**Motorised rotary positioning table with plate and rail**

**Who needs it**
- University labs, teaching workshops and small inspection shops that turn samples, cameras or fixtures to set angles. They order from our catalogue and fit their own equipment.
- Mid-priced: accuracy and load come first, but cost still matters.

**What it must do**
- Carry 90.7 kg centred, or an overhung moment of 56.5 N m.
- Turn endlessly at 50 degrees a second with 8 N m.
- Gear the motor down 72:1, so existing programs still work.
- Hold its angle with the power off.
- Lost motion no more than 5 arc-minutes, restorable by the customer with hand tools.
- Turning face, with the plate off, true within 0.01 mm, with a clear opening of at least 35 mm through the axis.
- A rail at least 180 mm long for clamps on sliding M10 square nuts (DIN 562, 17 x 5 mm).
- Give a home signal.

**Limits**
- Height: 100 mm overall. Turning parts: within 150 mm of the axis. Mass: 5 kg without cables.
- Dry indoor use, intermittent indexing, -18 to 82 °C.

**Must fit**
- Bench: 1/4-20 screws on a 101.6 mm circle from below, or two #10 screws from above.
- Existing fixtures: 65.00 mm pilot, four 10-32 holes on an 82.55 mm circle.
- Motor: NEMA 23, 38.1 mm pilot, 47.14 mm hole square, 6.35 mm shaft. Stronger motors may put 1.06 N m into the drive.
- Controller: 24 V, 2 A a phase; 5 V home input.

**Making it**
- 300 a year, in our precision turning and milling shop.
- No money for casting or moulding tools. One fitter builds each table at a bench.

The designer's answer:

**What the loads come to**

- The payload weighs 90.7 × 9.81 = 890 N. At 63.5 mm from the axis it makes the 56.5 N m moment.
- 50 degrees a second through 72:1 is 50 × 72 / 360 = 10 motor turns a second, or 600 rpm.
- A 90.7 kg disc of 150 mm radius has 1.02 kg m² of inertia. Reaching 0.873 rad/s in 0.2 s takes 1.02 × 0.873 / 0.2 = 4.5 N m, so 8 N m is a sensible rating.

**1. One worm stage gives the ratio and the hold**

A single spur pair at 72:1 with a 12-tooth pinion needs 864 teeth. Even at module 0.5 that wheel is 432 mm across, too big for the 150 mm radius. Two stages would fit, but they need a brake and add lost motion.

A one-start worm and a 72-tooth wheel do it in one mesh. At module 1 and a 13 mm worm pitch diameter, the lead angle is 4.4 degrees. The table cannot drive the worm while friction exceeds tan 4.4° × cos 20° = 0.072. The price is efficiency, which I estimate at 35%.

The worm is tempered 42CrMo4, cut without a later quench that could bend it. The wheel is phosphor bronze, throated so that contact runs right across each flank. Estimated flank stress is 175 MPa at 8 N m, still to be tested.

**2. Motor and bearings set the height**

Half a NEMA 23 body is 28.2 mm, so for the motor alone a worm axis 30 mm up would do. The bearings below the wheel need 10 mm more. At 40 mm the motor hangs 11.8 mm off the bench, and its top reaches 68.2 mm. The payload face at 70.2 mm lets the plate pass over motor and block. An upright motor would need a further gear stage or stand in the way of the plate.

**3. A hollow spindle on two thin bearings**

The opening calls for a large bore. A 39.88 mm hole through a 50 mm journal leaves 5 mm of steel and suits two sealed 50 x 65 x 7 bearings. A crossed-roller bearing would be stiffer, but dear for this price class.

The bearing centres are 20 mm apart, so the moment puts 56.5 / 0.020 = 2.83 kN on each, against 6.1 kN static capacity. At 1.06 N m of input the upper one carries 2.83 + 0.74 × 31 / 20 = 4.0 kN. With centres 10 mm apart it would be 5.65 kN at rest and 5.65 + 0.74 × 21 / 10 = 7.2 kN under drive, which is too much. The price is that the worm and payload face rise by 10 mm and use nearly all the allowed height.

Only the outer rings have a spacer between them. A ring nut draws the inner rings together and removes the play. The spacer is ground for each table, and so also brings the wheel level with the worm within 0.03 mm.

**4. The whole worm moves to set the backlash**

With fixed centres, an error of 0.1 mm gives 2 × 0.1 × tan 20° = 0.073 mm of play, or 416 arc-seconds at the 36.1 mm pitch radius. That breaks the 300 arc-second limit.

So the worm runs in a steel carrier bolted to the motor block, and the block swings on a dowel in a fixed saddle. An M5 x 0.5 screw stands in the base right behind the mesh. Backing it off by 30 degrees opens the centres by 0.042 mm, which is about 173 arc-seconds. The same screw takes the force that parts the teeth.

**5. Two small bearings take the worm's thrust**

At 1.06 N m the wheel sees 1.06 × 72 × 0.35 = 26.7 N m, so the thrust is 26.7 / 0.0361 = 740 N. Two 6 x 17 x 6 angular contact bearings, one each side of the thread, have an axial limit of 1.0 kN. A threaded plug takes out their end play. The beam coupling is rated at 1.5 N m.

**6. Plate and rail come off the standard face**

Cutting clamp slots into the table top would lose the fixture face. Instead a round, 6.35 mm plate drops into the 65 mm pilot, and a 205.5 mm rail is screwed to it from below. Two bushes square the rail. The thin end cap comes off to let nuts in.

The plate's radius of 130 mm covers the rail's corners, so that no edge sweeps across the fixed parts. The corners of a 152.4 mm square would pass 1.8 mm above the motor block and 0.8 mm above the cable tie, a finger trap. Outside a radius of 100 mm the disc is thinned from below to 3 mm, which saves 0.20 kg and clears the tie's head.

**7. Home and wiring stay still**

A magnet in the top's rim closes a reed switch on the fixed side. The bracket is aluminium and the switch nuts are brass, so no iron screens the reed. The motor cable and the two-core switch lead both stay on fixed parts, so nothing twists. The controller ramps down over 0.2 s before cutting power, because a self-locking worm would otherwise stop a heavy payload dead. A failed supply gives no such ramp, so the shock that it puts on the teeth needs a sum before release.

**How the shop makes it**

- Base, top and plate: turned and milled 6061-T6, anodised. The saddle, block and caps are milled from the same alloy.
- Spindle, nut, spacer, carrier and bearing plug: turned from free-cutting steel. Access plug: turned from brass.
- Worm: turned and threaded, journals ground, flanks polished. Wheel: turned, then plunge-hobbed on its finished bore.
- Retainer, clamp plate and coupling cover: laser-cut steel. Switch bracket: laser-cut aluminium.
- Rail: extruded 6063-T6. Its die must form two closed voids, but it saves undercutting two slots in every rail.
- Bought: motor, bearings, coupling, magnet, switch, screws, dowels, bushes and cable plugs.

**Order on the bench**

1. Gauge the bearings and worm height, and grind the spacer. Fit the bearings and retainer.
2. Clock the wheel on the spindle, lower both in, and set the nut from below.
3. Draw the saddle against the base's rim and screw it down.
4. Build the worm into its carrier, then carrier and motor into the block.
5. Lower the block beside the wheel, slide it into mesh, set the backlash and clamp it.
6. Fit the top and skim its face on its own bearings until it runs within 0.006 mm.
7. Add the plate, capped rail, coupling cover, switch and cables.

To take up wear later, turn the plate's two key holes over the clamp bolts. If the wheel's tightest place lies elsewhere, the plate must come off.

**Check against the brief**

- Centred 90.7 kg: not yet shown at the bearings. With 500 N preload and about 24 N of turning parts, the upper one carries at most about 1.4 kN axially, an equivalent static load of 0.7 kN. That is just inside the usual axial limit for so light a series, a quarter of the static rating or 1.5 kN, but the preload is a guess, and at 1.06 N m of input the worm can add 1.06 / 0.0065 = 163 N, which would pass that limit. Before release, the preload must be worked out from the nut's setting, and with it the pair's share of the load; if the limit is still passed, the nut must be set looser.
- Overhung 56.5 N m: met at the bearings radially; the axial load is as open as with the payload centred. At 8 N m of drive the 222 N tooth force adds up to 222 × 31 / 20 = 344 N at the upper one, which makes 3.2 kN against 6.1 kN. The housing is to be tested: beside the worm the upper bearing's seat thins to 2 mm over its top 3.9 mm.
- 50 degrees a second: met at 600 rpm, within the torque below.
- 8 N m at that speed: narrowly missed on paper. The motor gives 0.32 × 72 × 0.35 = 8.1 N m; bearing drag of about 0.35 N m leaves 7.7. The motor must give at least 0.40 N m at 600 rpm on the same supply: even at 30% efficiency, 0.40 × 72 × 0.30 = 8.6 leaves 8.3. Which motor does so, by its torque curve on 24 V and 2 A, and adds no more than 0.10 kg, has still to be worked out.
- 72:1 and endless turning: met, by 72 teeth on a one-start worm and no cable on the turning parts.
- Hold without power: met at rest, as greased steel on bronze has a friction of about 0.1 against the 0.072 needed; to be tested under vibration.
- Lost motion: set to 173 arc-seconds at the tightest place; the loosest place is to be tested. Hand-tool adjustment: met, with the limit on access above.
- Face true within 0.01 mm: met by the skim to 0.006 mm, measured on every table.
- Opening: met, 39.88 mm with the rail off.
- Rail: met, 205.5 mm, with 17.6 x 6.5 mm nut channels.
- Home signal: provided; repeatability to be tested.
- Height: met, 97.6 mm. Turning radius: met, 130 mm at the plate's edge.
- Mass: 4.90 kg by estimate as drawn, but open until the stronger motor is chosen, for which 0.10 kg is left. With a plate of full thickness it would be 5.09 and miss the limit. The whole table is still to be weighed.
- 1.06 N m input: met for the coupling, and for the worm's bearings as long as the efficiency stays below 47%, where the thrust reaches 1.0 kN; efficiency and tooth flanks to be tested. Together with the full overhung moment it is met radially at the main bearings: the upper one carries up to 2.83 + 0.74 × 31 / 20 = 4.0 kN, against 6.1 kN.
- -18 to 82 °C: to be tested. At 82 °C the aluminium bore opens about 0.05 mm more than the bearing's ring grows, which leaves the outer rings to the retainer's grip. Whether that holds them under the full moment, and how much lost motion the mesh gains, is still to be calculated. The motor must suit 82 °C too: ordinary steppers end at about 50 °C. The magnet is neodymium of grade N35SH, good to 150 °C, as the plain grade ends at 80 °C.
- Bench, fixture and motor faces: met, with four 1/4-20 threads on 101.6 mm, two of which also pass #10 screws, a 65 mm H7 pilot, four 10-32 holes on 82.55 mm, and a 38.15 mm motor bore, 47.14 mm hole square and 6.35 mm coupling bore. A motor whose flange is not tapped M4 needs longer screws and nuts. Screwing down from above needs the plate off.
- Controller: met; the motor takes 2 A a phase on 24 V, and the switch suits the 5 V input.
- No casting or moulding tools: met, as the made pieces are machined, laser-cut or extruded. 300 a year by one fitter at a bench: not shown; the hours per table must be added up, with the spacer's grinding and the face's skim, which need machines. Cost: not costed.

The plate passes only 1.8 mm above the motor block, and its thinned rim 3.2 mm above the head of the cable tie round the motor. Both gaps must be checked under the full moment. The stronger motor is still missing from the model below, and holds up its release.

design.py (build123d, millimetres) builds the pieces and their assembly, and ends with product, the parts list, where each made piece names the folder of its shop programs. Its other words: bodies: what moves as one, the first standing still; joins: how the copies of a body hold; joints: a tree, each at 0 in the pose drawn; flexible: thin and springy; couples: gears, screws, belts and cables; cables: drawn only; order: each copy with the way it comes from, and how far; show: about six seconds of the product at work; stands: false if it is held, hung or bolted down; mounted: what a wall, door or bench holds; in_place: wound, tied or threaded where it sits; carries: the load of its use; yearly: how many are made in a year; spec: the ratings, loads, sizes and flows of such a product; drives: what moves each axis; tools: tool points with their payload; tolerances: datums, sizes and fits that matter, by piece. Part 1 of 2:

FILE: design.py
"""Worm-drive rotary table, 72:1, with a payload plate, a capped rail and a home switch."""
import math
from collections import namedtuple

from build123d import *


def polar(radius, angles):
    return [(radius * math.cos(math.radians(a)), radius * math.sin(math.radians(a))) for a in angles]


def ring_profile(bore, outside, height, edge):
    """Turned profiles list their corners as (radius, height), or (radius, height, chamfer)."""
    return [(bore / 2, 0, edge), (outside / 2, 0, edge), (outside / 2, height, edge), (bore / 2, height, edge)]


# ---- Threads: major diameter, pitch, tap drill, clearance drill
Thread = namedtuple("Thread", "d pitch core clear")
M3 = Thread(3, 0.5, 2.5, 3.4)
M4 = Thread(4, 0.7, 3.3, 4.5)
M5 = Thread(5, 0.8, 4.2, 5.5)
M5_FINE = Thread(5, 0.5, 4.5, 5.5)
M8_FINE = Thread(8, 1, 7, 8.4)
M10 = Thread(10, 1.5, 8.5, 11)
M12_FINE = Thread(12, 1, 11, 13)
M18_FINE = Thread(18, 0.75, 17.25, 19)
M46_FINE = Thread(46, 1, 45, 47)
UNF_10 = Thread(4.83, 0.794, 4, 5.3)  # 10-32 UNF
UNC_QUARTER = Thread(6.35, 1.27, 5.1, 6.8)  # 1/4-20 UNC
CAP_HEAD = {M3: (5.5, 3, 2.5), M4: (7, 4, 3), M5: (8.5, 5, 4)}  # ISO 4762: diameter, height, key
FLAT_HEAD = {M4: (8.96, 90, 2.5), UNF_10: (10.4, 82, 3.18)}  # ISO 10642, ASME B18.3: diameter, angle, key
COUNTERBORE = {M3: 6, M4: 7.6, M5: 9.2, UNF_10: 8.6}
HEAD_SUNK = 0.1  # countersunk heads lie this far under their face
M3_TAP = 6.2  # depth of the usual blind threads
M4_TAP = 9
POINT_ANGLE = 118
EDGE = 0.3  # broken edges
LEAD_IN = 0.5
THREAD_LEAD_IN = 0.7
SLIP = 0.02  # taken off a spigot
DOWEL = (4, 10)  # ISO 8734: diameter, length
SMALL_DOWEL = (3, 8)
DOWEL_PRESS = 0.02  # its seat is reamed this much under size
DOWEL_SLOT_W = DOWEL[0] + 0.04
REAMED = 0.2  # the drill before a reamer is this much smaller, and goes 1 deeper
SHEET_T = 3  # all laser-cut pieces
SHEET_R = 3

# ---- Table
TABLE_D = 125
TABLE_R = TABLE_D / 2
TABLE_H = 70.2
APERTURE = 39.88
TOP_H = 24.5
TOP_Z = TABLE_H - TOP_H
SKIRT_GAP = 0.7
BASE_H = TOP_Z - SKIRT_GAP
SWEEP_R = TABLE_R + 0.5  # fixed pieces keep outside this

# ---- Worm gear, 72:1, one right-hand start. By DIN 3996 the flanks bear about 175 MPa at the rated torque and 245 at the peak
TEETH = 72
MODULE = 1
PRESSURE_ANGLE = 20
WORM_PITCH_D = 13
BACKLASH = 0.04
FLANK_SLOPE = math.tan(math.radians(PRESSURE_ANGLE))
LEAD_ANGLE = math.degrees(math.asin(MODULE / WORM_PITCH_D))
WORM_LEAD = math.pi * MODULE / math.cos(math.radians(LEAD_ANGLE))
WHEEL_PITCH_D = TEETH * WORM_LEAD / math.pi
WORM_D = WORM_PITCH_D + 2 * MODULE
TOOTH_DEPTH = 2.25 * MODULE
WORM_ROOT_W = WORM_LEAD / 2 - 2 * (TOOTH_DEPTH - MODULE) * FLANK_SLOPE
WORM_X = (WHEEL_PITCH_D + WORM_PITCH_D) / 2
WORM_Z = 40
THROAT_R = WORM_PITCH_D / 2 - MODULE  # about the worm's axis
HOB_R = THROAT_R + TOOTH_DEPTH  # the hob is a copy of the worm, larger by the tip clearance
WHEEL_D = 75.6  # over the horns on each side of the throat
WHEEL_W = 8
WHEEL_BORE = 54
WHEEL_Z = WORM_Z - WHEEL_W / 2
WHEEL_PROFILE = ring_profile(WHEEL_BORE, WHEEL_D, WHEEL_W, EDGE)

# ---- Main bearings, 50 x 65 x 7 (6810), sealed. Only their outer rings have a spacer between them:
# the nut draws the inner rings together, back to back, until the spindle drags by 0.05 N m more than with the nut slack, and is locked there
MAIN_BORE = 50
MAIN_D = 65
MAIN_W = 7
MAIN_BALL = 3.75
MAIN_BALLS = 28
MAIN_SEAL_T = 0.8
MAIN_SEAL_BITE = 0.3
MAIN_SEAL_ZS = (LEAD_IN, MAIN_W - LEAD_IN - MAIN_SEAL_T)
LEDGE_Z = 5.5
LEDGE_D = 60.5  # ledge, spacer and retainer touch the outer rings only
SHOULDER_D = 54  # nut and spindle touch the inner rings only
SPACER_D = MAIN_D - 0.15
SPACER_H = 13  # ground to suit each table: with the bearings preloaded, it brings the wheel's throat level with the worm within 0.03
UPPER_BEARING_Z = LEDGE_Z + MAIN_W + SPACER_H
RETAINER_Z = UPPER_BEARING_Z + MAIN_W
RETAINER_NIP = 0.1  # the stack stands this far proud of the base; 0.08 to 0.25 once the spacer is ground to suit
RETAINER_D = 90.4
RETAINER_NECK_D = 72  # where it passes the worm
RETAINER_FLAT_X = 27
RETAINER_SCREW_R = 41.2
RETAINER_SCREW_ANGLES = range(60, 301, 48)
RETAINER_SCREWS = polar(RETAINER_SCREW_R, RETAINER_SCREW_ANGLES)
OUTER_SPACER_PROFILE = ring_profile(LEDGE_D, SPACER_D, SPACER_H, EDGE)

# ---- Base
MOUNT_R = 101.6 / 2  # base face: 1/4-20 UNC on a 4.000 in circle
MOUNT_TAP = 11.1
MOUNTS_BLIND = polar(MOUNT_R, (0, 180))
MOUNTS_THROUGH = polar(MOUNT_R, (90, 270))  # these also take #10 cap screws from above
MOUNT_SINK = 5.5
NUT_ROOM_D = 55
LEDGE_RELIEF = 1
WELL_D = 91
WELL_Z = RETAINER_Z - RETAINER_NIP
TRENCH_X = (34.5, 56.2)  # room for the worm carrier, in and out of mesh
TRENCH_Y = 30
TRENCH_REACH = TABLE_R - 1.1  # its far corner follows the rim
TRENCH_R = 6
TRENCH_Z = 28.5
NOTCH_X = 27.5  # seat of the saddle's foot
NOTCH_Y = 16.5
NOTCH_R = 13
NOTCH_Z = 21
FOOT_SCREWS = [(50, 29.5), (34.5, 31), (34.5, 41)]
FOOT_TAP = 7.2
FOOT_DOWEL_ANGLE = 42
FOOT_DOWEL = polar(56.5, (FOOT_DOWEL_ANGLE,))[0]  # the base's rim centres the saddle, and this clocks it
FOOT_DOWEL_SUNK = 6.5
HUG_SCREW = (8, 20)  # y, z: it draws the saddle against the rim
HUG_TAP = 10
MESH_SCREW = (0, WORM_Z)  # y, z: right behind the mesh, it sets the backlash and takes the force that parts the teeth
MESH_SCREW_L = 10
BASE_PROFILE = [(NUT_ROOM_D / 2, 0, LEAD_IN), (TABLE_R, 0, LEAD_IN), (TABLE_R, BASE_H, EDGE), (WELL_D / 2, BASE_H, EDGE),
                (WELL_D / 2, WELL_Z), (MAIN_D / 2, WELL_Z, LEAD_IN), (MAIN_D / 2, LEDGE_Z), (LEDGE_D / 2, LEDGE_Z),
                (LEDGE_D / 2, LEDGE_Z - LEDGE_RELIEF), (NUT_ROOM_D / 2, LEDGE_Z - LEDGE_RELIEF)]

# ---- Spindle and preload nut
SPINDLE_Z = 0.5
NUT_D = SHOULDER_D
NUT_H = LEDGE_Z - SPINDLE_Z
NUT_SLOT_W = 3
NUT_SLOT_H = 1.5
NUT_PROFILE = [(M46_FINE.d / 2, 0), (NUT_D / 2, 0, EDGE), (NUT_D / 2, NUT_H, EDGE), (M46_FINE.d / 2, NUT_H)]
SPINDLE_THREAD_L = 4.2
SPINDLE_RELIEF_D = 44.4
JOURNAL_FROM = NUT_H + 1
JOURNAL_TO = RETAINER_Z - SPINDLE_Z
HEAD_FROM = WHEEL_Z + WHEEL_W - SPINDLE_Z
HEAD_D = 69
HEAD_SPIGOT_D = HEAD_D - 0.06  # within this play the top is clocked true before its screws are tightened
HEAD_H = 14
SPINDLE_H = HEAD_FROM + HEAD_H
WHEEL_SCREWS = polar(30.5, range(0, 360, 90))
WHEEL_SCREW_SINK = 5
TOP_SCREWS = polar(26.5, (135, 315))
TOP_SCREW_TAP = 8.5
SPINDLE_PROFILE = [(APERTURE / 2, 0, EDGE), (M46_FINE.d / 2, 0, THREAD_LEAD_IN), (M46_FINE.d / 2, SPINDLE_THREAD_L), (SPINDLE_RELIEF_D / 2, SPINDLE_THREAD_L),
                   (SPINDLE_RELIEF_D / 2, JOURNAL_FROM), (MAIN_BORE / 2, JOURNAL_FROM, LEAD_IN), (MAIN_BORE / 2, JOURNAL_TO),
                   ((WHEEL_BORE - SLIP) / 2, JOURNAL_TO, EDGE), ((WHEEL_BORE - SLIP) / 2, HEAD_FROM), (HEAD_SPIGOT_D / 2, HEAD_FROM, EDGE),
                   (HEAD_SPIGOT_D / 2, SPINDLE_H, LEAD_IN), (APERTURE / 2, SPINDLE_H, EDGE)]

# ---- Table top
PILOT_D = 65  # payload face: 2.5590 in pilot, 10-32 UNF on a 3.25 in circle
PILOT_H = 1.57
PAYLOAD_R = 82.55 / 2
PAYLOAD_HOLES = polar(PAYLOAD_R, range(0, 360, 90))
PAYLOAD_TAP = 11
SKIRT_D = 120  # inside
SEAT_H = SPINDLE_Z + SPINDLE_H - TOP_Z
CEILING_H = SEAT_H - 3
TOP_SCREW_SINK = 5.5
PLUG_AT = polar(MOUNT_R, (135,))[0]
PLUG_D = 13.6
PLUG_HEAD_H = 2.5
PLUG_L = 8
PLUG_RELIEF_D = 10.4
PLUG_RELIEF_W = 2
PLUG_SLOT = (1.5, 1.2)  # width, depth
PLUG_SEAT_D = 14
PLUG_SINK = PLUG_HEAD_H + 0.3
PLUG_PROFILE = [(0, -PLUG_L), (M12_FINE.d / 2, -PLUG_L, THREAD_LEAD_IN), (M12_FINE.d / 2, -PLUG_RELIEF_W), (PLUG_RELIEF_D / 2, -PLUG_RELIEF_W),
                (PLUG_RELIEF_D / 2, 0), (PLUG_D / 2, 0), (PLUG_D / 2, PLUG_HEAD_H), (0, PLUG_HEAD_H)]
MAGNET_ANGLE = 45
MAGNET_Z = 60  # it lies in the rim with one pole outward, and gives the reed about 9 mT
MAGNET = (6, 6)  # diameter, length; neodymium N35SH, good to 150 degrees C
MAGNET_HOLE = (6.1, 6.3)  # diameter, depth
HOME_MARK_AT = polar(59.5, (MAGNET_ANGLE,))[0]  # shows from above where the magnet is
HOME_MARK = (3.1, 3)  # diameter, depth
TICK_STEP = 5  # degrees: one turn of the motor
TICK_LONG = 5
TICK_SHORT = 3
TICK_D = 1  # round-bottomed, as an end mill leaves them
TICK_R = TABLE_R + TICK_D / 4
INDEX_AT = (-TICK_R, 0)
TOP_PROFILE = [(SKIRT_D / 2, 0, EDGE), (TABLE_R, 0, EDGE), (TABLE_R, TOP_H, LEAD_IN), (PILOT_D / 2, TOP_H, EDGE), (PILOT_D / 2, TOP_H - PILOT_H),
               (APERTURE / 2, TOP_H - PILOT_H, EDGE), (APERTURE / 2, SEAT_H, EDGE), (HEAD_D / 2, SEAT_H), (HEAD_D / 2, CEILING_H, LEAD_IN),
               (SKIRT_D / 2, CEILING_H)]

MOTOR_Y = 145 - TABLE_R
MOTOR_W = 56.4
MOTOR_L = 51
MOTOR_FLANGE = 6  # its four holes are tapped M4
MOTOR_CAP = 14.5
MOTOR_CAP_LUG = 2.5
MOTOR_CAP_CORNER = 4.8
MOTOR_CAP_R = 3
MOTOR_CORNER = 11.2
MOTOR_LAND = (5, 28.5)  # a round rib along each corner of the laminations: its radius, and its centre from the axis
MOTOR_PITCH = 47.14
MOTOR_HOLES = [(a * MOTOR_PITCH / 2, b * MOTOR_PITCH / 2) for a, b in ((1, 1), (-1, 1), (-1, -1), (1, -1))]
MOTOR_PILOT_D = 38.1
MOTOR_PILOT_H = 1.6
MOTOR_SHAFT_L = 20
MOTOR_FLAT_L = 15
MOTOR_ROTOR_D = 36
MOTOR_AIR_GAP = 0.2
MOTOR_LEADS_AT = 45.5  # behind the flange's face
MOTOR_OUTLET = (1.2, 12, 6)  # the leads' grommet: proud, high, long
SHAFT_D = 6.35
FLAT_DEPTH = 0.5
SHAFT_FLAT = SHAFT_D / 2 - FLAT_DEPTH

BLOCK_H = 56.9
BLOCK_Z = 11.5
BLOCK_TOP = BLOCK_Z + BLOCK_H
BLOCK_OUT = 133.9 - TABLE_R
BLOCK_IN = 2 * WORM_X - BLOCK_OUT
SADDLE_END = -6.5
JOINT_Y = 56.5  # where the saddle ends below the tongue
TONGUE_Y = 30.5
JOINT_GAP = 0.3  # the block swings within this as the mesh is set
BLOCK_FRONT = JOINT_Y + JOINT_GAP
TONGUE_END = TONGUE_Y + JOINT_GAP
BLOCK_R = SWEEP_R + 0.5
TONGUE_Z = 54.5
FOOT_X = NOTCH_X + JOINT_GAP
FOOT_Y = 24
FOOT_TOP = 29
FOOT_R = 9
FOOT_SCREW_Z = 25
FOOT_SLOT_L = 1.5  # between its centres, toward the table's axis
HUG_SINK = 5.2
TOE_X = 31
CHANNEL_X = 59.5
CHANNEL_Y = 27
CHANNEL_R = 7.5
SUMP_Y = 46
SUMP_Z = 26.5
CLAMP_X = 63.5
CLAMP_Y = 45.8
CLAMP_PITCH = 13
CLAMP_BOLTS = [(CLAMP_X, CLAMP_Y + side * CLAMP_PITCH / 2) for side in (-1, 1)]
CLAMP_HOLE_D = 5  # oversize, for the mesh adjustment
CLAMP_TAP = 10
CLAMP_PLATE = (10, 22)
PIVOT = (CLAMP_X, CLAMP_Y)  # a dowel in the saddle: the block slides into mesh along it to the end of a slot, and then swings on it
PIVOT_SUNK = 5.5
UNMESH = 2.5  # pulled out this far, the worm lifts past the wheel
PIVOT_SLOT_L = UNMESH + 0.2
RECESS = (13, 25.5)
RECESS_R = 4
RECESS_Z = 59.5
PILOT_PLAY = 0.05
MOTOR_SCREW_Y = 68  # seat of their heads: they go in from the table's side of the block
ACCESS_D = 4.5  # to the coupling's set screw on the motor's shaft

# ---- Worm, its bearings, carrier and coupling, measured along the worm from the mesh
# Two angular contact bearings (706A) stand face to face; the plug is screwed in until the worm has no end play, and is locked there
WORM_THREAD_L = 20
WORM_COLLAR_D = 9
WORM_BORE = 6
WORM_BEARING_D = 17
WORM_BEARING_W = 6
WORM_JOURNAL_D = WORM_BORE + 0.005  # k5
WORM_SEAT_D = WORM_BEARING_D + 0.01  # the outer rings slide in by hand
WORM_RINGS = (10, 10.4)  # outside of the inner ring, inside of the outer ring's seals
SHOULDER_Y = 16
SEAT_Y = SHOULDER_Y + WORM_BEARING_W
JOURNAL_END = SEAT_Y + 1
WORM_NECK_D = 5.9
COUPLING_D = 19
COUPLING_L = 22
COUPLING_Y = 53  # against a shoulder of the worm
COUPLING_HUB = 7
COUPLING_BORE = 5  # on the worm
COUPLING_ROOM_D = 7.5  # between its hubs, where the motor's shaft ends 2.5 short of the worm
COUPLING_SCREW_L = 6
COUPLING_SCREW_YS = (COUPLING_Y + COUPLING_HUB / 2, COUPLING_Y + COUPLING_L - COUPLING_HUB / 2)
WORM_SHAFT_D = COUPLING_BORE - SLIP
WORM_END = COUPLING_Y + COUPLING_HUB
WORM_FLAT = COUPLING_BORE / 2 - FLAT_DEPTH
WORM_FLAT_L = 6
BEARING_PLUG_L = 4
BEARING_PLUG_RECESS = 0.5
CARRIER_D = 21
CARRIER_FROM = -SEAT_Y - BEARING_PLUG_L
CARRIER_BORE = 6.8
CARRIER_RELIEF = (14.5, 1.5)  # shoulder and plug touch the outer rings only
CARRIER_WAIST_D = 17.4  # between the two seats
PLUG_GROOVE = (18.3, 1.3)  # run-out of the plug's thread: diameter, width
PLUG_THREAD_END = -SEAT_Y - 0.5
BELL_Y = 47
BELL_D = 25
BELL_BORE = 21
BELL_FLOOR = COUPLING_Y - 2
SPIGOT_Y = 60
BLOCK_BORE = 26
CARRIER_SPIGOT_D = BLOCK_BORE - SLIP
FLANGE_D = 37.8  # it lies in the motor's pilot bore
FLANGE_T = 3
CARRIER_TO = MOTOR_Y - MOTOR_PILOT_H - EDGE - CAP_HEAD[M3][1]
FLANGE_Y = CARRIER_TO - FLANGE_T
FLANGE_HOLE_R = 16
FLANGE_SCREWS = polar(FLANGE_HOLE_R, (0, 120, 240))
FLANGE_DOWEL = polar(FLANGE_HOLE_R, (60,))[0]  # clocks the window and the flat
FLANGE_DOWEL_SUNK = 5.5
FLANGE_DOWEL_HOLE = 3.2
WINDOW_R = WHEEL_D / 2 + 0.4
WINDOW_L = 36.5
WINDOW_CORNER = 5.5
CARRIER_FLAT = (27, SPIGOT_Y)  # passes under the top's skirt
CARRIER_FLAT_H = TOP_Z - 1.2 - WORM_Z
WORM_PROFILE = [(0, -SEAT_Y), (WORM_JOURNAL_D / 2, -SEAT_Y, LEAD_IN), (WORM_JOURNAL_D / 2, -SHOULDER_Y), (WORM_COLLAR_D / 2, -SHOULDER_Y),
                (WORM_COLLAR_D / 2, -WORM_THREAD_L / 2), (WORM_D / 2, -WORM_THREAD_L / 2, 1), (WORM_D / 2, WORM_THREAD_L / 2, 1),
                (WORM_COLLAR_D / 2, WORM_THREAD_L / 2), (WORM_COLLAR_D / 2, SHOULDER_Y), (WORM_JOURNAL_D / 2, SHOULDER_Y),
                (WORM_JOURNAL_D / 2, SEAT_Y), (WORM_NECK_D / 2, JOURNAL_END), (WORM_NECK_D / 2, COUPLING_Y), (WORM_SHAFT_D / 2, COUPLING_Y),
                (WORM_SHAFT_D / 2, WORM_END, EDGE), (0, WORM_END)]
CARRIER_OUTSIDE = [(CARRIER_D / 2, CARRIER_FROM, LEAD_IN), (CARRIER_D / 2, BELL_Y), (BELL_D / 2, BELL_Y, 1), (BELL_D / 2, SPIGOT_Y),
                   (CARRIER_SPIGOT_D / 2, SPIGOT_Y + 1), (CARRIER_SPIGOT_D / 2, FLANGE_Y), (FLANGE_D / 2, FLANGE_Y, EDGE), (FLANGE_D / 2, CARRIER_TO, EDGE)]
CARRIER_INSIDE = [(BELL_BORE / 2, CARRIER_TO, LEAD_IN), (BELL_BORE / 2, BELL_FLOOR), (CARRIER_BORE / 2, BELL_FLOOR), (CARRIER_BORE / 2, SEAT_Y + CARRIER_RELIEF[1]),
                  (CARRIER_RELIEF[0] / 2, SEAT_Y + CARRIER_RELIEF[1]), (CARRIER_RELIEF[0] / 2, SEAT_Y), (WORM_SEAT_D / 2, SEAT_Y)]
CARRIER_WAIST = [(WORM_SEAT_D / 2, SHOULDER_Y), (CARRIER_WAIST_D / 2, SHOULDER_Y - 1), (CARRIER_WAIST_D / 2, 1 - SHOULDER_Y), (WORM_SEAT_D / 2, -SHOULDER_Y)]
CARRIER_PROFILE = [*CARRIER_OUTSIDE, *CARRIER_INSIDE, *CARRIER_WAIST, (WORM_SEAT_D / 2, PLUG_THREAD_END), (M18_FINE.d / 2, PLUG_THREAD_END), (M18_FINE.d / 2, CARRIER_FROM)]
BEARING_PLUG_PROFILE = [(0, 0), (M18_FINE.d / 2, 0, LEAD_IN), (M18_FINE.d / 2, BEARING_PLUG_L, LEAD_IN), (CARRIER_RELIEF[0] / 2, BEARING_PLUG_L),
                        (CARRIER_RELIEF[0] / 2, BEARING_PLUG_L - BEARING_PLUG_RECESS), (0, BEARING_PLUG_L - BEARING_PLUG_RECESS)]

# ---- Coupling cover and home switch, as y and z on the block's outer side
COVER_Y = (57, 107)
COVER_Z = (30, 60.5)
COVER_SCREWS = [(65, 54), (76, 54)]
EARTH_AT = (95, 55)  # a free terminal: the machine's bonding lead goes between its two washers
EARTH_WASHER = (3.2, 7, 0.5)  # ISO 7089: bore, outside, thickness
EARTH_STACK = 2 * EARTH_WASHER[2]
BRACKET_Y = (-27.5, 29)
BRACKET_W = 16
SWITCH_Y = -19
SWITCH_Z = MAGNET_Z
SWITCH_X = 62
SWITCH_L = 20
SWITCH_TRAVEL = 4
SWITCH_NUT = (13, 4)  # across flats, height; brass on an aluminium bracket, so that no iron screens the reed
BRACKET_SCREWS = [(12, SWITCH_Z), (20, SWITCH_Z)]

# ---- Plate
PLATE_R = 130  # it covers the rail's corners, so that no edge sweeps across the fixed pieces
PLATE_T = 6.35
PLATE_RIM = (100, 3)  # outside this radius it is thinned from below to this thickness
PLATE_X, PLATE_Y = 6, 11  # the middle of its holes, from the table's axis
PLATE_TOP = TABLE_H + PLATE_T
SPIGOT_D = PILOT_D - 2 * SLIP
SPIGOT_H = 1.3
PLATE_BORE = 40
PLATE_PROFILE = [(PLATE_BORE / 2, -SPIGOT_H), (SPIGOT_D / 2, -SPIGOT_H, LEAD_IN), (SPIGOT_D / 2, 0), (PLATE_RIM[0], 0, EDGE),
                 (PLATE_RIM[0], PLATE_T - PLATE_RIM[1]), (PLATE_R, PLATE_T - PLATE_RIM[1], EDGE), (PLATE_R, PLATE_T, EDGE), (PLATE_BORE / 2, PLATE_T)]
KEY_HOLES = [(-x, -y) for x, y in CLAMP_BOLTS]  # half a turn brings them over the clamp bolts
KEY_HOLE_D = 5
PLATE_SCREWS = PAYLOAD_HOLES[:3]  # those that lie under the rail
PLATE_SCREW_L = 15.9
EDGE_HOLE_PITCH = 47.5
EDGE_HOLE_REACH = 66.2
OPEN_HOLES, BUTTON_HOLES = ([(PLATE_X + a * EDGE_HOLE_PITCH / 2, PLATE_Y + b * EDGE_HOLE_REACH) for a in (-1, 1)] for b in (1, -1))
OPEN_HOLE_D = 6.6
OPEN_SINK_D = 8.6
BUTTON_FLANGE = (21, 1.6)  # diameter, height
BUTTON_HEAD = (16, 5.5)
BUTTON_KEY = 6
BUTTON_L = 10  # 6 of it in the plate, which is all there is room for; they hold only their spacers
BUTTON_SPACER = (10.5, 18, 4)  # bore, outside, height
BUSH = (4, 7, 8)  # bore, outside, length; they square the rail on the plate
BUSH_SEAT_D = BUSH[1] - 0.02
BUSH_PITCH = 83.5
BUSH_PROUD = 2

# ---- Rail and caps
RAIL_L = 205.5
RAIL_W = 86
RAIL_H = 21
RAIL_X, RAIL_Y = 3, 16
RAIL_R = 0.5
SLOT_AT = 29
SLOT_W = 12
SLOT_LIP = 2.5
SLOT_ROOM = (17.6, 6.5)  # wide, high: for M10 square nuts, DIN 562 (17 x 5), which slide in with the thin cap off
GROOVE_W = 14.5
GROOVE_H = 2.5
RAIL_WALL = 3
RAIL_VOID_W = 13
RAIL_SCREW_AT = 38
RAIL_SCREW_PITCH = 140
RAIL_SCREWS = [(PLATE_X + a * RAIL_SCREW_PITCH / 2, RAIL_Y + b * RAIL_SCREW_AT) for a, b in ((1, 1), (-1, 1), (-1, -1), (1, -1))]
RAIL_SCREW_L = 14
END_SCREW_AT, END_SCREW_Z = 37, 6
END_SCREWS = [(side * END_SCREW_AT, END_SCREW_Z) for side in (-1, 1)]
END_TAP = 10.5
CAP_W = RAIL_W + 0.6
THICK_CAP_T = 15
THICK_CAP_SINK = 11
THIN_CAP_T = 5
BUSH_HOLES = [(PLATE_X + side * BUSH_PITCH / 2, RAIL_Y - RAIL_W / 2 - BUSH[1] / 2) for side in (-1, 1)]
SLOT_IN, SLOT_OUT = SLOT_AT - SLOT_W / 2, SLOT_AT + SLOT_W / 2
ROOM_IN, ROOM_OUT = SLOT_AT - SLOT_ROOM[0] / 2, SLOT_AT + SLOT_ROOM[0] / 2
SLOT_FLOOR = RAIL_H - SLOT_LIP - SLOT_ROOM[1]
RAIL_ARCH = ROOM_IN - RAIL_WALL
RAIL_HALF = [(RAIL_ARCH, RAIL_H - GROOVE_H - RAIL_WALL), (RAIL_ARCH, 0), (RAIL_W / 2, 0), (RAIL_W / 2, RAIL_H), (SLOT_OUT, RAIL_H),
             (SLOT_OUT, RAIL_H - SLOT_LIP), (ROOM_OUT, RAIL_H - SLOT_LIP), (ROOM_OUT, SLOT_FLOOR), (ROOM_IN, SLOT_FLOOR),
             (ROOM_IN, RAIL_H - SLOT_LIP), (SLOT_IN, RAIL_H - SLOT_LIP), (SLOT_IN, RAIL_H), (GROOVE_W / 2, RAIL_H), (GROOVE_W / 2, RAIL_H - GROOVE_H)]
RAIL_SECTION = RAIL_HALF + [(-y, z) for y, z in reversed(RAIL_HALF)]
RAIL_VOID = (RAIL_VOID_W, SLOT_FLOOR - 2 * RAIL_WALL)
RAIL_VOIDS_AT = [(side * (RAIL_ARCH + RAIL_WALL + RAIL_VOID_W / 2), SLOT_FLOOR / 2) for side in (-1, 1)]

# ---- Harness
SLEEVE_D = 6
OVERLAP_D = 8  # where two layers of heat-shrink lie
SPLICE_D = 10.5
CABLE_D = 9.4
LEAD_D = 3
TIE_Y = 111.5
TIE_W = 4.8
TIE_T = 1.2
TIE_HEAD = (8, 5.4, 9.5)  # along the strap, high, wide
BOOT_AT = (22, -122, 11)
BOOT_ROWS = [(0, 14, 13), (14, 23, 17), (30, 30, 21), (44, 33, 22), (54, 27, 21)]  # x, wide, high
MOTOR_PLUG = (29, 24, 22, 56)  # long, wide, high, across the latch ears
SWITCH_PLUG = (40, 26, 10, 46)
SWITCH_PLUG_AT = (0, -104, SWITCH_PLUG[2] / 2)
COIL_TIE_AT = (28, -92.5, 46)
COIL_TIE = (37, 12.5, 1.5, 2.6)  # long and wide inside, thick, across one turn
COIL_TIE_PITCH = 3.2
COIL_TIE_TILT = 19


def chamfered(profile):
    """The points of a profile; a corner (a, b, c) is chamfered by c."""
    points = []
    for k, corner in enumerate(profile):
        if len(corner) == 2:
            points.append(corner)
            continue
        for other in (profile[k - 1], profile[(k + 1) % len(profile)]):
            share = corner[2] / math.dist(corner[:2], other[:2])
            points.append(tuple(a + (b - a) * share for a, b in zip(corner[:2], other)))
    return points


def point_length(d):
    return d / 2 / math.tan(math.radians(POINT_ANGLE / 2))


def core_depth(thread, depth):
    """How deep the tap drill goes at full diameter."""
    return depth + 2 * thread.pitch


def blind_hole(d, depth, mouth=None):
    """What a drill takes out below z = 0; mouth is the diameter and depth of what a tap or reamer adds."""
    step = [(mouth[0] / 2, 0), (mouth[0] / 2, -mouth[1]), (d / 2, -mouth[1])] if mouth else [(d / 2, 0)]
    with BuildPart() as hole:
        with BuildSketch(Plane.XZ):
            Polygon((0, 0), *step, (d / 2, -depth), (0, -depth - point_length(d)), align=None)
        revolve(axis=Axis.Z)
    return hole.part


def tapped_hole(thread, depth):
    return blind_hole(thread.core, core_depth(thread, depth), (thread.d, depth))


def dowel_hole(dowel, depth):
    return blind_hole(dowel[0] - REAMED, depth + 1, (dowel[0] - DOWEL_PRESS, depth))


def countersink_d(thread):
    head, angle, _ = FLAT_HEAD[thread]
    return head + 2 * HEAD_SUNK * math.tan(math.radians(angle / 2))


def face_at(z, up=1):
    """A level face that looks up or down, with the piece's own x."""
    return Plane((0, 0, z), (1, 0, 0), (0, 0, up))


OUTER_SIDE = Plane.YZ.offset(BLOCK_OUT)
RIM_SIDE = Plane.YZ.offset(TABLE_R)
MAGNET_SIDE = Plane((*polar(TABLE_R, (MAGNET_ANGLE,))[0], MAGNET_Z), (0, 0, 1), (*polar(1, (MAGNET_ANGLE,))[0], 0))
MOTOR_FACE = Plane((WORM_X, MOTOR_Y, WORM_Z), (-1, 0, 0), (0, 1, 0))
LOW = (Align.CENTER, Align.CENTER, Align.MIN)
HIGH = (Align.CENTER, Align.CENTER, Align.MAX)


def trench_outline():
    with BuildSketch() as outline:
        with Locations((sum(TRENCH_X) / 2, 0)):
            Rectangle(TRENCH_X[1] - TRENCH_X[0], 2 * TRENCH_Y)
        Circle(TRENCH_REACH, mode=Mode.INTERSECT)
        fillet(outline.vertices(), TRENCH_R)
    return outline.sketch


def make_base():
    with BuildPart() as base:
        with BuildSketch(Plane.XZ):
            Polygon(*chamfered(BASE_PROFILE), align=None)
        revolve(axis=Axis.Z)
        with BuildSketch(face_at(TRENCH_Z)):
            add(trench_outline())
        extrude(amount=BASE_H, mode=Mode.SUBTRACT)
        with BuildSketch(face_at(NOTCH_Z)):
            with Locations((NOTCH_X, NOTCH_Y)):
                RectangleRounded(TABLE_R, TABLE_R, NOTCH_R, align=Align.MIN)
        extrude(amount=BASE_H, mode=Mode.SUBTRACT)
        with Locations(*[(x, y, WELL_Z) for x, y in RETAINER_SCREWS]):
            add(tapped_hole(M3, M3_TAP), mode=Mode.SUBTRACT)
        with Locations(*[(x, y, NOTCH_Z) for x, y in FOOT_SCREWS]):
            add(tapped_hole(M4, FOOT_TAP), mode=Mode.SUBTRACT)
        with Locations((*FOOT_DOWEL, NOTCH_Z)):
            add(dowel_hole(DOWEL, FOOT_DOWEL_SUNK), mode=Mode.SUBTRACT)
        with Locations(RIM_SIDE):
            with Locations(HUG_SCREW):
                add(tapped_hole(M5, HUG_TAP), mode=Mode.SUBTRACT)
            with Locations(MESH_SCREW):
                Hole(M5_FINE.d / 2, MESH_SCREW_L)
        with Locations(*[(x, y, BASE_H) for x, y in MOUNTS_THROUGH]):
            CounterBoreHole(UNC_QUARTER.core / 2, COUNTERBORE[UNF_10] / 2, MOUNT_SINK)
        with Locations(face_at(0, -1)), Locations(*MOUNTS_BLIND, *MOUNTS_THROUGH):
            add(tapped_hole(UNC_QUARTER, MOUNT_TAP), mode=Mode.SUBTRACT)
        with Locations((*INDEX_AT, BASE_H)):
            Cylinder(TICK_D / 2, TICK_LONG, align=HIGH, mode=Mode.SUBTRACT)
    return base.part


def make_table_top():
    with BuildPart() as top:
        with BuildSketch(Plane.XZ):
            Polygon(*chamfered(TOP_PROFILE), align=None)
        revolve(axis=Axis.Z)
        with Locations(*[(x, y, TOP_H) for x, y in PAYLOAD_HOLES]):
            add(tapped_hole(UNF_10, PAYLOAD_TAP), mode=Mode.SUBTRACT)
        with Locations(*[(x, y, TOP_H - PILOT_H) for x, y in TOP_SCREWS]):
            CounterBoreHole(M5.clear / 2, COUNTERBORE[M5] / 2, TOP_SCREW_SINK)
        with Locations((*PLUG_AT, TOP_H)):
            CounterBoreHole(M12_FINE.d / 2, PLUG_SEAT_D / 2, PLUG_SINK)
        with Locations((*HOME_MARK_AT, TOP_H)):
            add(blind_hole(*HOME_MARK), mode=Mode.SUBTRACT)
        with Locations(Pos(Z=-TOP_Z) * MAGNET_SIDE.location):
            add(blind_hole(*MAGNET_HOLE), mode=Mode.SUBTRACT)
        for start, length in ((0, TICK_LONG), (TICK_STEP, TICK_SHORT)):
            with PolarLocations(TICK_R, 180 // TICK_STEP, start):
                Cylinder(TICK_D / 2, length, align=LOW, mode=Mode.SUBTRACT)
    return top.part


def make_access_plug():
    with BuildPart() as plug:
        with BuildSketch(Plane.XZ):
            Polygon(*chamfered(PLUG_PROFILE), align=None)
        revolve(axis=Axis.Z)
        with Locations((0, 0, PLUG_HEAD_H)):
            Box(PLUG_SEAT_D, *PLUG_SLOT, align=HIGH, mode=Mode.SUBTRACT)
    return plug.part


def make_spindle():
    with BuildPart() as spindle:
        with BuildSketch(Plane.XZ):
            Polygon(*chamfered(SPINDLE_PROFILE), align=None)
        revolve(axis=Axis.Z)
        with Locations(*[(x, y, SPINDLE_H) for x, y in WHEEL_SCREWS]):
            CounterBoreHole(M3.clear / 2, COUNTERBORE[M3] / 2, WHEEL_SCREW_SINK, HEAD_H)
        with Locations(*[(x, y, SPINDLE_H) for x, y in TOP_SCREWS]):
            add(tapped_hole(M5, TOP_SCREW_TAP), mode=Mode.SUBTRACT)
    return spindle.part


def make_preload_nut():
    with BuildPart() as nut:
        with BuildSketch(Plane.XZ):
            Polygon(*chamfered(NUT_PROFILE), align=None)
        revolve(axis=Axis.Z)
        Box(NUT_ROOM_D, NUT_SLOT_W, NUT_SLOT_H, align=LOW, mode=Mode.SUBTRACT)
    return nut.part


def make_outer_spacer():
    with BuildPart() as spacer:
        with BuildSketch(Plane.XZ):
            Polygon(*chamfered(OUTER_SPACER_PROFILE), align=None)
        revolve(axis=Axis.Z)
    return spacer.part


def make_bearing_retainer():
    with BuildPart() as retainer:
        with BuildSketch():
            Circle(RETAINER_D / 2)
            with Locations((RETAINER_FLAT_X, 0)):
                Rectangle(RETAINER_D, RETAINER_D, align=(Align.MIN, Align.CENTER), mode=Mode.SUBTRACT)
            Circle(RETAINER_NECK_D / 2)
            Circle(LEDGE_D / 2, mode=Mode.SUBTRACT)
            with Locations(*RETAINER_SCREWS):
                Circle(M3.clear / 2, mode=Mode.SUBTRACT)
        extrude(amount=SHEET_T)
    return retainer.part


def wheel_flank(height, reach, side):
    """The point of a wheel's flank that the hob cuts at this height over its axis and this far out toward the wheel."""
    radius, rise = math.hypot(reach, height), WORM_LEAD / math.tau
    along = side * (WORM_LEAD / 4 + BACKLASH / 2 - (radius - WORM_PITCH_D / 2) * FLANK_SLOPE) + rise * math.atan2(height, reach)
    slope = side * FLANK_SLOPE * reach / radius + rise * height / radius**2
    touch = (reach - WORM_PITCH_D / 2) / slope
    angle = math.atan2(touch, WORM_X - reach) + 2 * (along - touch) / WHEEL_PITCH_D
    return polar(math.hypot(touch, WORM_X - reach), (math.degrees(angle),))[0]


def make_worm_wheel():
    """Throated: rim and teeth wrap round the worm, which bears along a line right across each flank."""
    mouth = WORM_X - WHEEL_D / 2 - 0.1
    with BuildPart() as gap:
        for k in range(-3, 4):
            height = k * WHEEL_W / 6
            deepest = math.sqrt(HOB_R**2 - height**2)
            flanks = [[wheel_flank(height, reach, side) for reach in (mouth, (mouth + deepest) / 2, deepest)] for side in (-1, 1)]
            root = (Vector(flanks[0][-1]) + Vector(flanks[1][-1])).normalized() * (WORM_X - deepest - 0.02)
            with BuildSketch(face_at(WHEEL_W / 2 + height)):
                with BuildLine():
                    for flank in flanks:
                        ThreePointArc(*flank)
                    Line(flanks[0][0], flanks[1][0])
                    ThreePointArc(flanks[0][-1], root, flanks[1][-1])
                make_face()
        loft()
    with BuildPart() as wheel:
        with BuildSketch(Plane.XZ):
            Polygon(*chamfered(WHEEL_PROFILE), align=None)
            with Locations((WORM_X, WHEEL_W / 2)):
                Circle(THROAT_R, mode=Mode.SUBTRACT)
        revolve(axis=Axis.Z)
        with Locations(*WHEEL_SCREWS):
            Hole(M3.d / 2)
        with PolarLocations(0, TEETH, 180 / TEETH):
            add(gap.part, mode=Mode.SUBTRACT)
    return wheel.part


def make_worm():
    """Along z; +x faces the wheel, +y is up. Cut from tempered bar, so that no quench bends it; the journals are ground and the flanks polished."""
    root, rim = WORM_D / 2 - TOOTH_DEPTH, WORM_D / 2 + 0.2
    mouth = WORM_ROOT_W / 2 + (rim - root) * FLANK_SLOPE
    turns = math.ceil(WORM_THREAD_L / 2 / WORM_LEAD)
    with BuildPart() as groove:
        with BuildLine() as helix:
            Helix(WORM_LEAD, WORM_LEAD, root)
        with BuildSketch(Plane.XZ):
            Polygon((root, -WORM_ROOT_W / 2), (rim, -mouth), (rim, mouth), (root, WORM_ROOT_W / 2), align=None)
        sweep(path=helix.line, is_frenet=True)
    with BuildPart() as worm:
        with BuildSketch(Plane.XZ):
            Polygon(*chamfered(WORM_PROFILE), align=None)
        revolve(axis=Axis.Z)
        for turn in range(-turns, turns):
            with Locations((0, 0, turn * WORM_LEAD)):
                add(groove.part, mode=Mode.SUBTRACT)
        with Locations((0, WORM_FLAT, WORM_END)):
            Box(WORM_BORE, WORM_BORE, WORM_FLAT_L, align=(Align.CENTER, Align.MIN, Align.MAX), mode=Mode.SUBTRACT)
    return worm.part


def make_worm_carrier():
    """Along z; +x faces the wheel, +y is up."""
    groove_d, groove_w = PLUG_GROOVE
    with BuildPart() as carrier:
        with BuildSketch(Plane.XZ):
            Polygon(*chamfered(CARRIER_PROFILE), align=None)
        revolve(axis=Axis.Z)
        with Locations((0, 0, PLUG_THREAD_END)):
            Cylinder(groove_d / 2, groove_w, align=LOW, mode=Mode.SUBTRACT)
        with BuildSketch(Plane.XZ), Locations((WORM_X, 0)):
            Circle(WINDOW_R)
            RectangleRounded(2 * WINDOW_R, WINDOW_L, WINDOW_CORNER)
        extrude(amount=CARRIER_D, both=True, mode=Mode.SUBTRACT)
        with Locations((0, CARRIER_FLAT_H, CARRIER_FLAT[0])):
            Box(FLANGE_D, FLANGE_D, CARRIER_FLAT[1] - CARRIER_FLAT[0], align=(Align.CENTER, Align.MIN, Align.MIN), mode=Mode.SUBTRACT)
        with Locations(face_at(CARRIER_TO)):
            with Locations(*FLANGE_SCREWS):
                Hole(M3.clear / 2, FLANGE_T)
            with Locations(FLANGE_DOWEL):
                Hole(FLANGE_DOWEL_HOLE / 2, FLANGE_T)
        with Locations(Location((0, 0, COUPLING_SCREW_YS[1]), (0, -90, 0))):
            Cylinder(ACCESS_D / 2, BLOCK_BORE / 2, align=LOW, mode=Mode.SUBTRACT)
    return carrier.part


def make_bearing_plug():
    with BuildPart() as plug:
        with BuildSketch(Plane.XZ):
            Polygon(*chamfered(BEARING_PLUG_PROFILE), align=None)
        revolve(axis=Axis.Z)
        Box(CARRIER_D, *PLUG_SLOT, align=LOW, mode=Mode.SUBTRACT)
    return plug.part


def foot_slot():
    with BuildSketch() as slot:
        with Locations(FOOT_DOWEL):
            SlotCenterToCenter(FOOT_SLOT_L, DOWEL_SLOT_W, rotation=FOOT_DOWEL_ANGLE)
    return slot.sketch


def make_block_saddle():
    """About the table's axis, whose base it hugs."""
    with BuildPart() as saddle:
        with BuildSketch(face_at(BLOCK_Z)):
            with Locations((TOE_X, SADDLE_END)):
                Rectangle(BLOCK_OUT - TOE_X, JOINT_Y - SADDLE_END, align=Align.MIN)
            Circle(TABLE_R, mode=Mode.SUBTRACT)
        extrude(amount=BLOCK_H)
        with BuildSketch(face_at(NOTCH_Z)) as foot:
            with Locations((FOOT_X, SADDLE_END)):
                Rectangle(BLOCK_OUT - FOOT_X, JOINT_Y - SADDLE_END, align=Align.MIN)
            Circle(TABLE_R, mode=Mode.SUBTRACT)
            with Locations((FOOT_X, FOOT_Y)):
                Rectangle(BLOCK_OUT - FOOT_X, JOINT_Y - FOOT_Y, align=Align.MIN)
            fillet(foot.vertices().filter_by(lambda v: abs(v.Y - FOOT_Y) < 0.01 and v.X < TABLE_R), FOOT_R)
            add(foot_slot(), mode=Mode.SUBTRACT)
        extrude(amount=FOOT_TOP - NOTCH_Z)
        with BuildSketch(face_at(FOOT_TOP)):
            Circle(SWEEP_R)
            with Locations((CHANNEL_X, CHANNEL_Y)):
                RectangleRounded(TABLE_R, TABLE_R, CHANNEL_R, align=(Align.MAX, Align.MIN))
        extrude(amount=BLOCK_H, mode=Mode.SUBTRACT)
        with BuildSketch(face_at(SUMP_Z)):
            with Locations((CHANNEL_X, SUMP_Y)):
                RectangleRounded(TABLE_R, TABLE_R, CHANNEL_R, align=(Align.MAX, Align.MIN))
        extrude(amount=BLOCK_H, mode=Mode.SUBTRACT)
        with Locations((0, TONGUE_Y, TONGUE_Z)):
            Box(TABLE_D, TABLE_D, BLOCK_H, align=Align.MIN, mode=Mode.SUBTRACT)
        with Locations(*[(x, y, FOOT_TOP) for x, y in FOOT_SCREWS]):
            CounterBoreHole(M4.clear / 2, COUNTERBORE[M4] / 2, FOOT_TOP - FOOT_SCREW_Z, FOOT_TOP - NOTCH_Z)
        with Locations(*[(x, y, TONGUE_Z) for x, y in CLAMP_BOLTS]):
            add(tapped_hole(M4, CLAMP_TAP), mode=Mode.SUBTRACT)
        with Locations((*PIVOT, TONGUE_Z)):
            add(dowel_hole(DOWEL, PIVOT_SUNK), mode=Mode.SUBTRACT)
        with Locations(OUTER_SIDE):
            with Locations(MESH_SCREW):
                Hole(M5_FINE.clear / 2, BLOCK_OUT - WORM_X)
            with Locations(HUG_SCREW):
                CounterBoreHole(M5.clear / 2, COUNTERBORE[M5] / 2, HUG_SINK, BLOCK_OUT - WORM_X)
            with Locations(*BRACKET_SCREWS):
                add(tapped_hole(M3, M3_TAP), mode=Mode.SUBTRACT)
    return saddle.part


def pivot_slot():
    with BuildSketch() as slot:
        with Locations(PIVOT), Locations((-PIVOT_SLOT_L / 2, 0)):
            SlotCenterToCenter(PIVOT_SLOT_L, DOWEL_SLOT_W)
    return slot.sketch


def block_outline():
    """About the table's axis, whose rim it follows."""
    with BuildSketch() as outline:
        with Locations((BLOCK_IN, TONGUE_END)):
            Rectangle(BLOCK_OUT - BLOCK_IN, MOTOR_Y - TONGUE_END, align=Align.MIN)
        Circle(BLOCK_R, mode=Mode.SUBTRACT)
    return outline.sketch


def make_motor_block():
    with BuildPart() as block:
        with BuildSketch(face_at(BLOCK_Z)):
            add(block_outline())
            add(pivot_slot(), mode=Mode.SUBTRACT)
        extrude(amount=BLOCK_H)
        with Locations((0, BLOCK_FRONT, TONGUE_Z)):
            Box(TABLE_D, TABLE_D, BLOCK_H, align=(Align.MIN, Align.MAX, Align.MAX), mode=Mode.SUBTRACT)
        with BuildSketch(face_at(RECESS_Z)):
            with Locations((CLAMP_X, CLAMP_Y)):
                RectangleRounded(*RECESS, RECESS_R)
        extrude(amount=BLOCK_H, mode=Mode.SUBTRACT)
        with Locations(*[(x, y, RECESS_Z) for x, y in CLAMP_BOLTS]):
            Hole(CLAMP_HOLE_D / 2, RECESS_Z - TONGUE_Z)
        with Locations(MOTOR_FACE):
            CounterSinkHole((MOTOR_PILOT_D + PILOT_PLAY) / 2, (MOTOR_PILOT_D + PILOT_PLAY) / 2 + EDGE, MOTOR_Y - FLANGE_Y, 90)
            with Locations(*MOTOR_HOLES):
                Hole(M4.clear / 2, MOTOR_Y - MOTOR_SCREW_Y)
        with Locations(MOTOR_FACE.offset(MOTOR_SCREW_Y - MOTOR_Y)), Locations(*MOTOR_HOLES):
            Cylinder(COUNTERBORE[M4] / 2, MOTOR_SCREW_Y, align=HIGH, mode=Mode.SUBTRACT)
        with Locations(MOTOR_FACE.offset(FLANGE_Y - MOTOR_Y)):
            CounterSinkHole(BLOCK_BORE / 2, BLOCK_BORE / 2 + LEAD_IN, FLANGE_Y, 90)
            with Locations(*FLANGE_SCREWS):
                add(tapped_hole(M3, M3_TAP), mode=Mode.SUBTRACT)
            with Locations(FLANGE_DOWEL):
                add(dowel_hole(SMALL_DOWEL, FLANGE_DOWEL_SUNK), mode=Mode.SUBTRACT)
        with Locations(OUTER_SIDE):
            with Locations((COUPLING_SCREW_YS[1], WORM_Z)):
                Hole(ACCESS_D / 2, BLOCK_OUT - WORM_X)
            with Locations(*COVER_SCREWS):
                add(tapped_hole(M3, M3_TAP), mode=Mode.SUBTRACT)
    return block.part


def make_clamp_plate():
    with BuildPart() as plate:
        with BuildSketch():
            RectangleRounded(*CLAMP_PLATE, SHEET_R)
            with GridLocations(0, CLAMP_PITCH, 1, 2):
                Circle(M4.clear / 2, mode=Mode.SUBTRACT)
        extrude(amount=SHEET_T)
    return plate.part


def make_coupling_cover():
    with BuildPart() as cover:
        with BuildSketch():
            with Locations((COVER_Y[0], COVER_Z[0])):
                RectangleRounded(COVER_Y[1] - COVER_Y[0], COVER_Z[1] - COVER_Z[0], SHEET_R, align=Align.MIN)
            with Locations(*COVER_SCREWS):
                Circle(M3.clear / 2, mode=Mode.SUBTRACT)
            with Locations(EARTH_AT):
                Circle(M3.d / 2, mode=Mode.SUBTRACT)
        extrude(amount=SHEET_T)
    return cover.part


def make_switch_bracket():
    (first, _), (second, _) = BRACKET_SCREWS
    with BuildPart() as bracket:
        with BuildSketch():
            with Locations((sum(BRACKET_Y) / 2, 0)):
                RectangleRounded(BRACKET_Y[1] - BRACKET_Y[0], BRACKET_W, SHEET_R)
            with Locations((SWITCH_Y, 0)):
                Circle(M8_FINE.clear / 2, mode=Mode.SUBTRACT)
            with Locations(((first + second) / 2, 0)):
                SlotCenterToCenter(second - first + 2 * SWITCH_TRAVEL, M3.clear, mode=Mode.SUBTRACT)
        extrude(amount=SHEET_T)
    return bracket.part

def make_plate():
    with BuildPart() as plate:
        with BuildSketch(Plane.XZ):
            Polygon(*chamfered(PLATE_PROFILE), align=None)
        revolve(axis=Axis.Z)
        with Locations(face_at(PLATE_T)):
            with Locations(*KEY_HOLES):
                Hole(KEY_HOLE_D / 2)
            with Locations(*OPEN_HOLES):
                CounterSinkHole(OPEN_HOLE_D / 2, OPEN_SINK_D / 2, counter_sink_angle=90)
            with Locations(*BUTTON_HOLES):
                Hole(M10.d / 2)
            with Locations(*BUSH_HOLES):
                CounterSinkHole(BUSH_SEAT_D / 2, BUSH[1] / 2 + EDGE, counter_sink_angle=90)
            with Locations(*PLATE_SCREWS):
                CounterSinkHole(UNF_10.clear / 2, countersink_d(UNF_10) / 2, counter_sink_angle=FLAT_HEAD[UNF_10][1])
        with Locations(*[Location((x, y, 0), (180, 0, 0)) for x, y in RAIL_SCREWS]):
            CounterSinkHole(M4.clear / 2, countersink_d(M4) / 2, counter_sink_angle=FLAT_HEAD[M4][1])
    return plate.part


def make_rail():
    with BuildPart() as rail:
        with BuildSketch(Plane.YZ) as section:
            Polygon(*RAIL_SECTION, align=None)
            with Locations(*RAIL_VOIDS_AT):
                Rectangle(*RAIL_VOID, mode=Mode.SUBTRACT)
            fillet(section.vertices(), RAIL_R)
        extrude(amount=RAIL_L / 2, both=True)
        with Locations(*[Location((x - RAIL_X, y - RAIL_Y, 0), (180, 0, 0)) for x, y in RAIL_SCREWS]):
            add(tapped_hole(M4, M4_TAP), mode=Mode.SUBTRACT)
        with Locations(*[Location((end * RAIL_L / 2, y, z), (0, end * 90, 0)) for end in (-1, 1) for y, z in END_SCREWS]):
            add(tapped_hole(M4, END_TAP), mode=Mode.SUBTRACT)
    return rail.part


def cap_blank(thickness):
    """Lies on the face that meets the rail: x across the rail, y up."""
    with BuildPart() as cap:
        with BuildSketch():
            RectangleRounded(CAP_W, RAIL_H, RAIL_R, align=(Align.CENTER, Align.MIN))
        extrude(amount=thickness)
        chamfer(cap.edges().group_by(Axis.Z)[-1], EDGE)
    return cap.part


def make_thick_cap():
    with BuildPart() as cap:
        add(cap_blank(THICK_CAP_T))
        with Locations(face_at(THICK_CAP_T)), Locations(*END_SCREWS):
            CounterBoreHole(M4.clear / 2, COUNTERBORE[M4] / 2, THICK_CAP_SINK)
    return cap.part


def make_thin_cap():
    with BuildPart() as cap:
        add(cap_blank(THIN_CAP_T))
        with Locations(face_at(THIN_CAP_T)), Locations(*END_SCREWS):
            CounterSinkHole(M4.clear / 2, countersink_d(M4) / 2, counter_sink_angle=FLAT_HEAD[M4][1])
    return cap.part


# ---- Bought pieces


def ring(bore, outside, height, edge=0):
    with BuildPart() as piece:
        Cylinder(outside / 2, height, align=LOW)
        Hole(bore / 2)
        if edge:
            chamfer(piece.edges().filter_by(GeomType.CIRCLE), edge)
    return piece.part


def hexagon(across_flats, depth):
    """A hexagonal prism below z = 0."""
    with BuildPart() as prism:
        with BuildSketch():
            RegularPolygon(across_flats / 2, 6, major_radius=False)
        extrude(amount=-depth)
    return prism.part


def screw(thread, length, head, key, socket_depth):
    """A socket screw: head is its outline from the shank to the top."""
    top = head[-1][1]
    with BuildPart() as piece:
        with BuildSketch(Plane.XZ):
            Polygon(*chamfered([(0, -length), (thread.d / 2, -length, 0.12 * thread.d), *head, (0, top)]), align=None)
        revolve(axis=Axis.Z)
        with Locations((0, 0, top)):
            add(hexagon(key, socket_depth), mode=Mode.SUBTRACT)
    return piece.part


def make_cap_screw(thread, length):
    d, height, key = CAP_HEAD[thread]
    return screw(thread, length, [(thread.d / 2, 0), (d / 2, 0), (d / 2, height, height / 10)], key, height * 0.55)


def make_flat_screw(thread, length):
    d, angle, key = FLAT_HEAD[thread]
    height = (d - thread.d) / 2 / math.tan(math.radians(angle / 2))
    return screw(thread, length, [(thread.d / 2, -height), (d / 2, 0)], key, height * 0.7)


def make_set_screw(thread, length):
    return screw(thread, length, [(thread.d / 2, 0)], thread.d / 2, thread.d / 2)


def make_button_screw():
    (flange_d, flange_h), (head_d, head_h) = BUTTON_FLANGE, BUTTON_HEAD
    with BuildPart() as button:
        with BuildSketch(Plane.XZ):
            with BuildLine():
                Polyline((BUTTON_KEY * 0.7, head_h), (0, head_h), (0, 0), (flange_d / 2, 0), (flange_d / 2, flange_h - LEAD_IN),
                         (flange_d / 2 - LEAD_IN, flange_h), (head_d / 2, flange_h))
                RadiusArc((head_d / 2, flange_h), (BUTTON_KEY * 0.7, head_h), -head_d / 2)
            make_face()
        revolve(axis=Axis.Z)
        Cylinder(M10.d / 2, BUTTON_L, align=HIGH)
        with Locations((0, 0, head_h)):
            add(hexagon(BUTTON_KEY, head_h * 0.65), mode=Mode.SUBTRACT)
    return button.part


def make_switch_nut():
    with BuildPart() as nut:
        with Locations((0, 0, SWITCH_NUT[1])):
            add(hexagon(*SWITCH_NUT))
        Hole(M8_FINE.d / 2)
    return nut.part


def make_dowel(d, length):
    with BuildPart() as dowel:
        Cylinder(d / 2, length, align=LOW)
        chamfer(dowel.edges().filter_by(GeomType.CIRCLE), d / 10)
    return dowel.part


MAIN_PITCH_R = (MAIN_BORE + MAIN_D) / 4
MAIN_LANDS = [2 * MAIN_PITCH_R + side * MAIN_BALL * 0.6 for side in (-1, 1)]  # outside of the inner ring, inside of the outer


def main_ring(bore, outside):
    with BuildPart() as race:
        add(ring(bore, outside, MAIN_W, EDGE))
        with Locations((0, 0, MAIN_W / 2)):
            Torus(MAIN_PITCH_R, MAIN_BALL * 0.52, mode=Mode.SUBTRACT)
    return race.part


def make_main_bearing_outer_ring():
    with BuildPart() as race:
        add(main_ring(MAIN_LANDS[1], MAIN_D))
        with Locations(*[(0, 0, z) for z in MAIN_SEAL_ZS]):
            add(make_main_bearing_seal(), mode=Mode.SUBTRACT)
    return race.part


def make_main_bearing_inner_ring():
    return main_ring(MAIN_BORE, MAIN_LANDS[0])


def make_main_bearing_seal():
    """It sits in a groove of the outer ring, and its lip presses on the inner."""
    return ring(MAIN_LANDS[0] - 2 * MAIN_SEAL_BITE, MAIN_LANDS[1] + 2 * MAIN_SEAL_BITE, MAIN_SEAL_T)


def make_main_bearing_balls():
    with BuildPart() as balls:
        with BuildSketch(Plane.XZ):  # the cage
            with Locations((MAIN_PITCH_R, MAIN_W / 2 + MAIN_BALL * 0.2)):
                Rectangle(MAIN_BALL * 0.35, MAIN_BALL * 0.8)
        revolve(axis=Axis.Z)
        with Locations((0, 0, MAIN_W / 2)), PolarLocations(MAIN_PITCH_R, MAIN_BALLS):
            Sphere(MAIN_BALL / 2)
    return balls.part


def make_worm_bearing_outer_ring():
    return ring(WORM_RINGS[1], WORM_BEARING_D, WORM_BEARING_W, EDGE)


def make_worm_bearing_inner_ring():
    return ring(WORM_BORE, WORM_RINGS[0], WORM_BEARING_W, EDGE)


def make_coupling():
    """Its first set screw points along +y, its second along -x."""
    slit = (COUPLING_L - 2 * COUPLING_HUB) / 8
    with BuildPart() as coupling:
        Cylinder(COUPLING_D / 2, COUPLING_L, align=LOW)
        chamfer(coupling.edges().filter_by(GeomType.CIRCLE), EDGE)
        Hole(COUPLING_BORE / 2)
        with Locations((0, 0, COUPLING_HUB)):
            Cylinder(SHAFT_D / 2, COUPLING_L, align=LOW, mode=Mode.SUBTRACT)
            Cylinder(COUPLING_ROOM_D / 2, COUPLING_L - 2 * COUPLING_HUB, align=LOW, mode=Mode.SUBTRACT)
        for k in range(4):
            with Locations(Location((0, 0, COUPLING_HUB + (2 * k + 1) * slit), (0, 0, 90 * k))), Locations((COUPLING_D / 4, 0)):
                Box(COUPLING_D, COUPLING_D, slit * 0.6, mode=Mode.SUBTRACT)
        with Locations(Location((0, 0, COUPLING_HUB / 2), (-90, 0, 0)), Location((0, 0, COUPLING_L - COUPLING_HUB / 2), (0, -90, 0))):
            Cylinder(M4.d / 2, COUPLING_D, align=LOW, mode=Mode.SUBTRACT)
    return coupling.part


def stack_outline():
    """The motor's laminations."""
    with BuildSketch() as outline:
        Rectangle(MOTOR_W, MOTOR_W)
        chamfer(outline.vertices(), MOTOR_CORNER)
        with PolarLocations(MOTOR_LAND[1], 4, 45):
            Circle(MOTOR_LAND[0])
    return outline.sketch


def make_motor_flange():
    with BuildPart() as flange:
        with BuildSketch():
            RectangleRounded(MOTOR_W, MOTOR_W, (MOTOR_W - MOTOR_PITCH) / 2)
            with Locations(*MOTOR_HOLES):
                Circle(M4.d / 2, mode=Mode.SUBTRACT)
        extrude(amount=-MOTOR_FLANGE)
        Cylinder(MOTOR_PILOT_D / 2, MOTOR_PILOT_H, align=LOW)
        Hole(SHAFT_D / 2 + 0.05)
    return flange.part


def make_motor_stator():
    with BuildPart() as stator:
        with BuildSketch(face_at(-MOTOR_FLANGE)):
            add(stack_outline())
            Circle(MOTOR_ROTOR_D / 2 + MOTOR_AIR_GAP, mode=Mode.SUBTRACT)
        extrude(amount=MOTOR_FLANGE + MOTOR_CAP - MOTOR_L)
    return stator.part
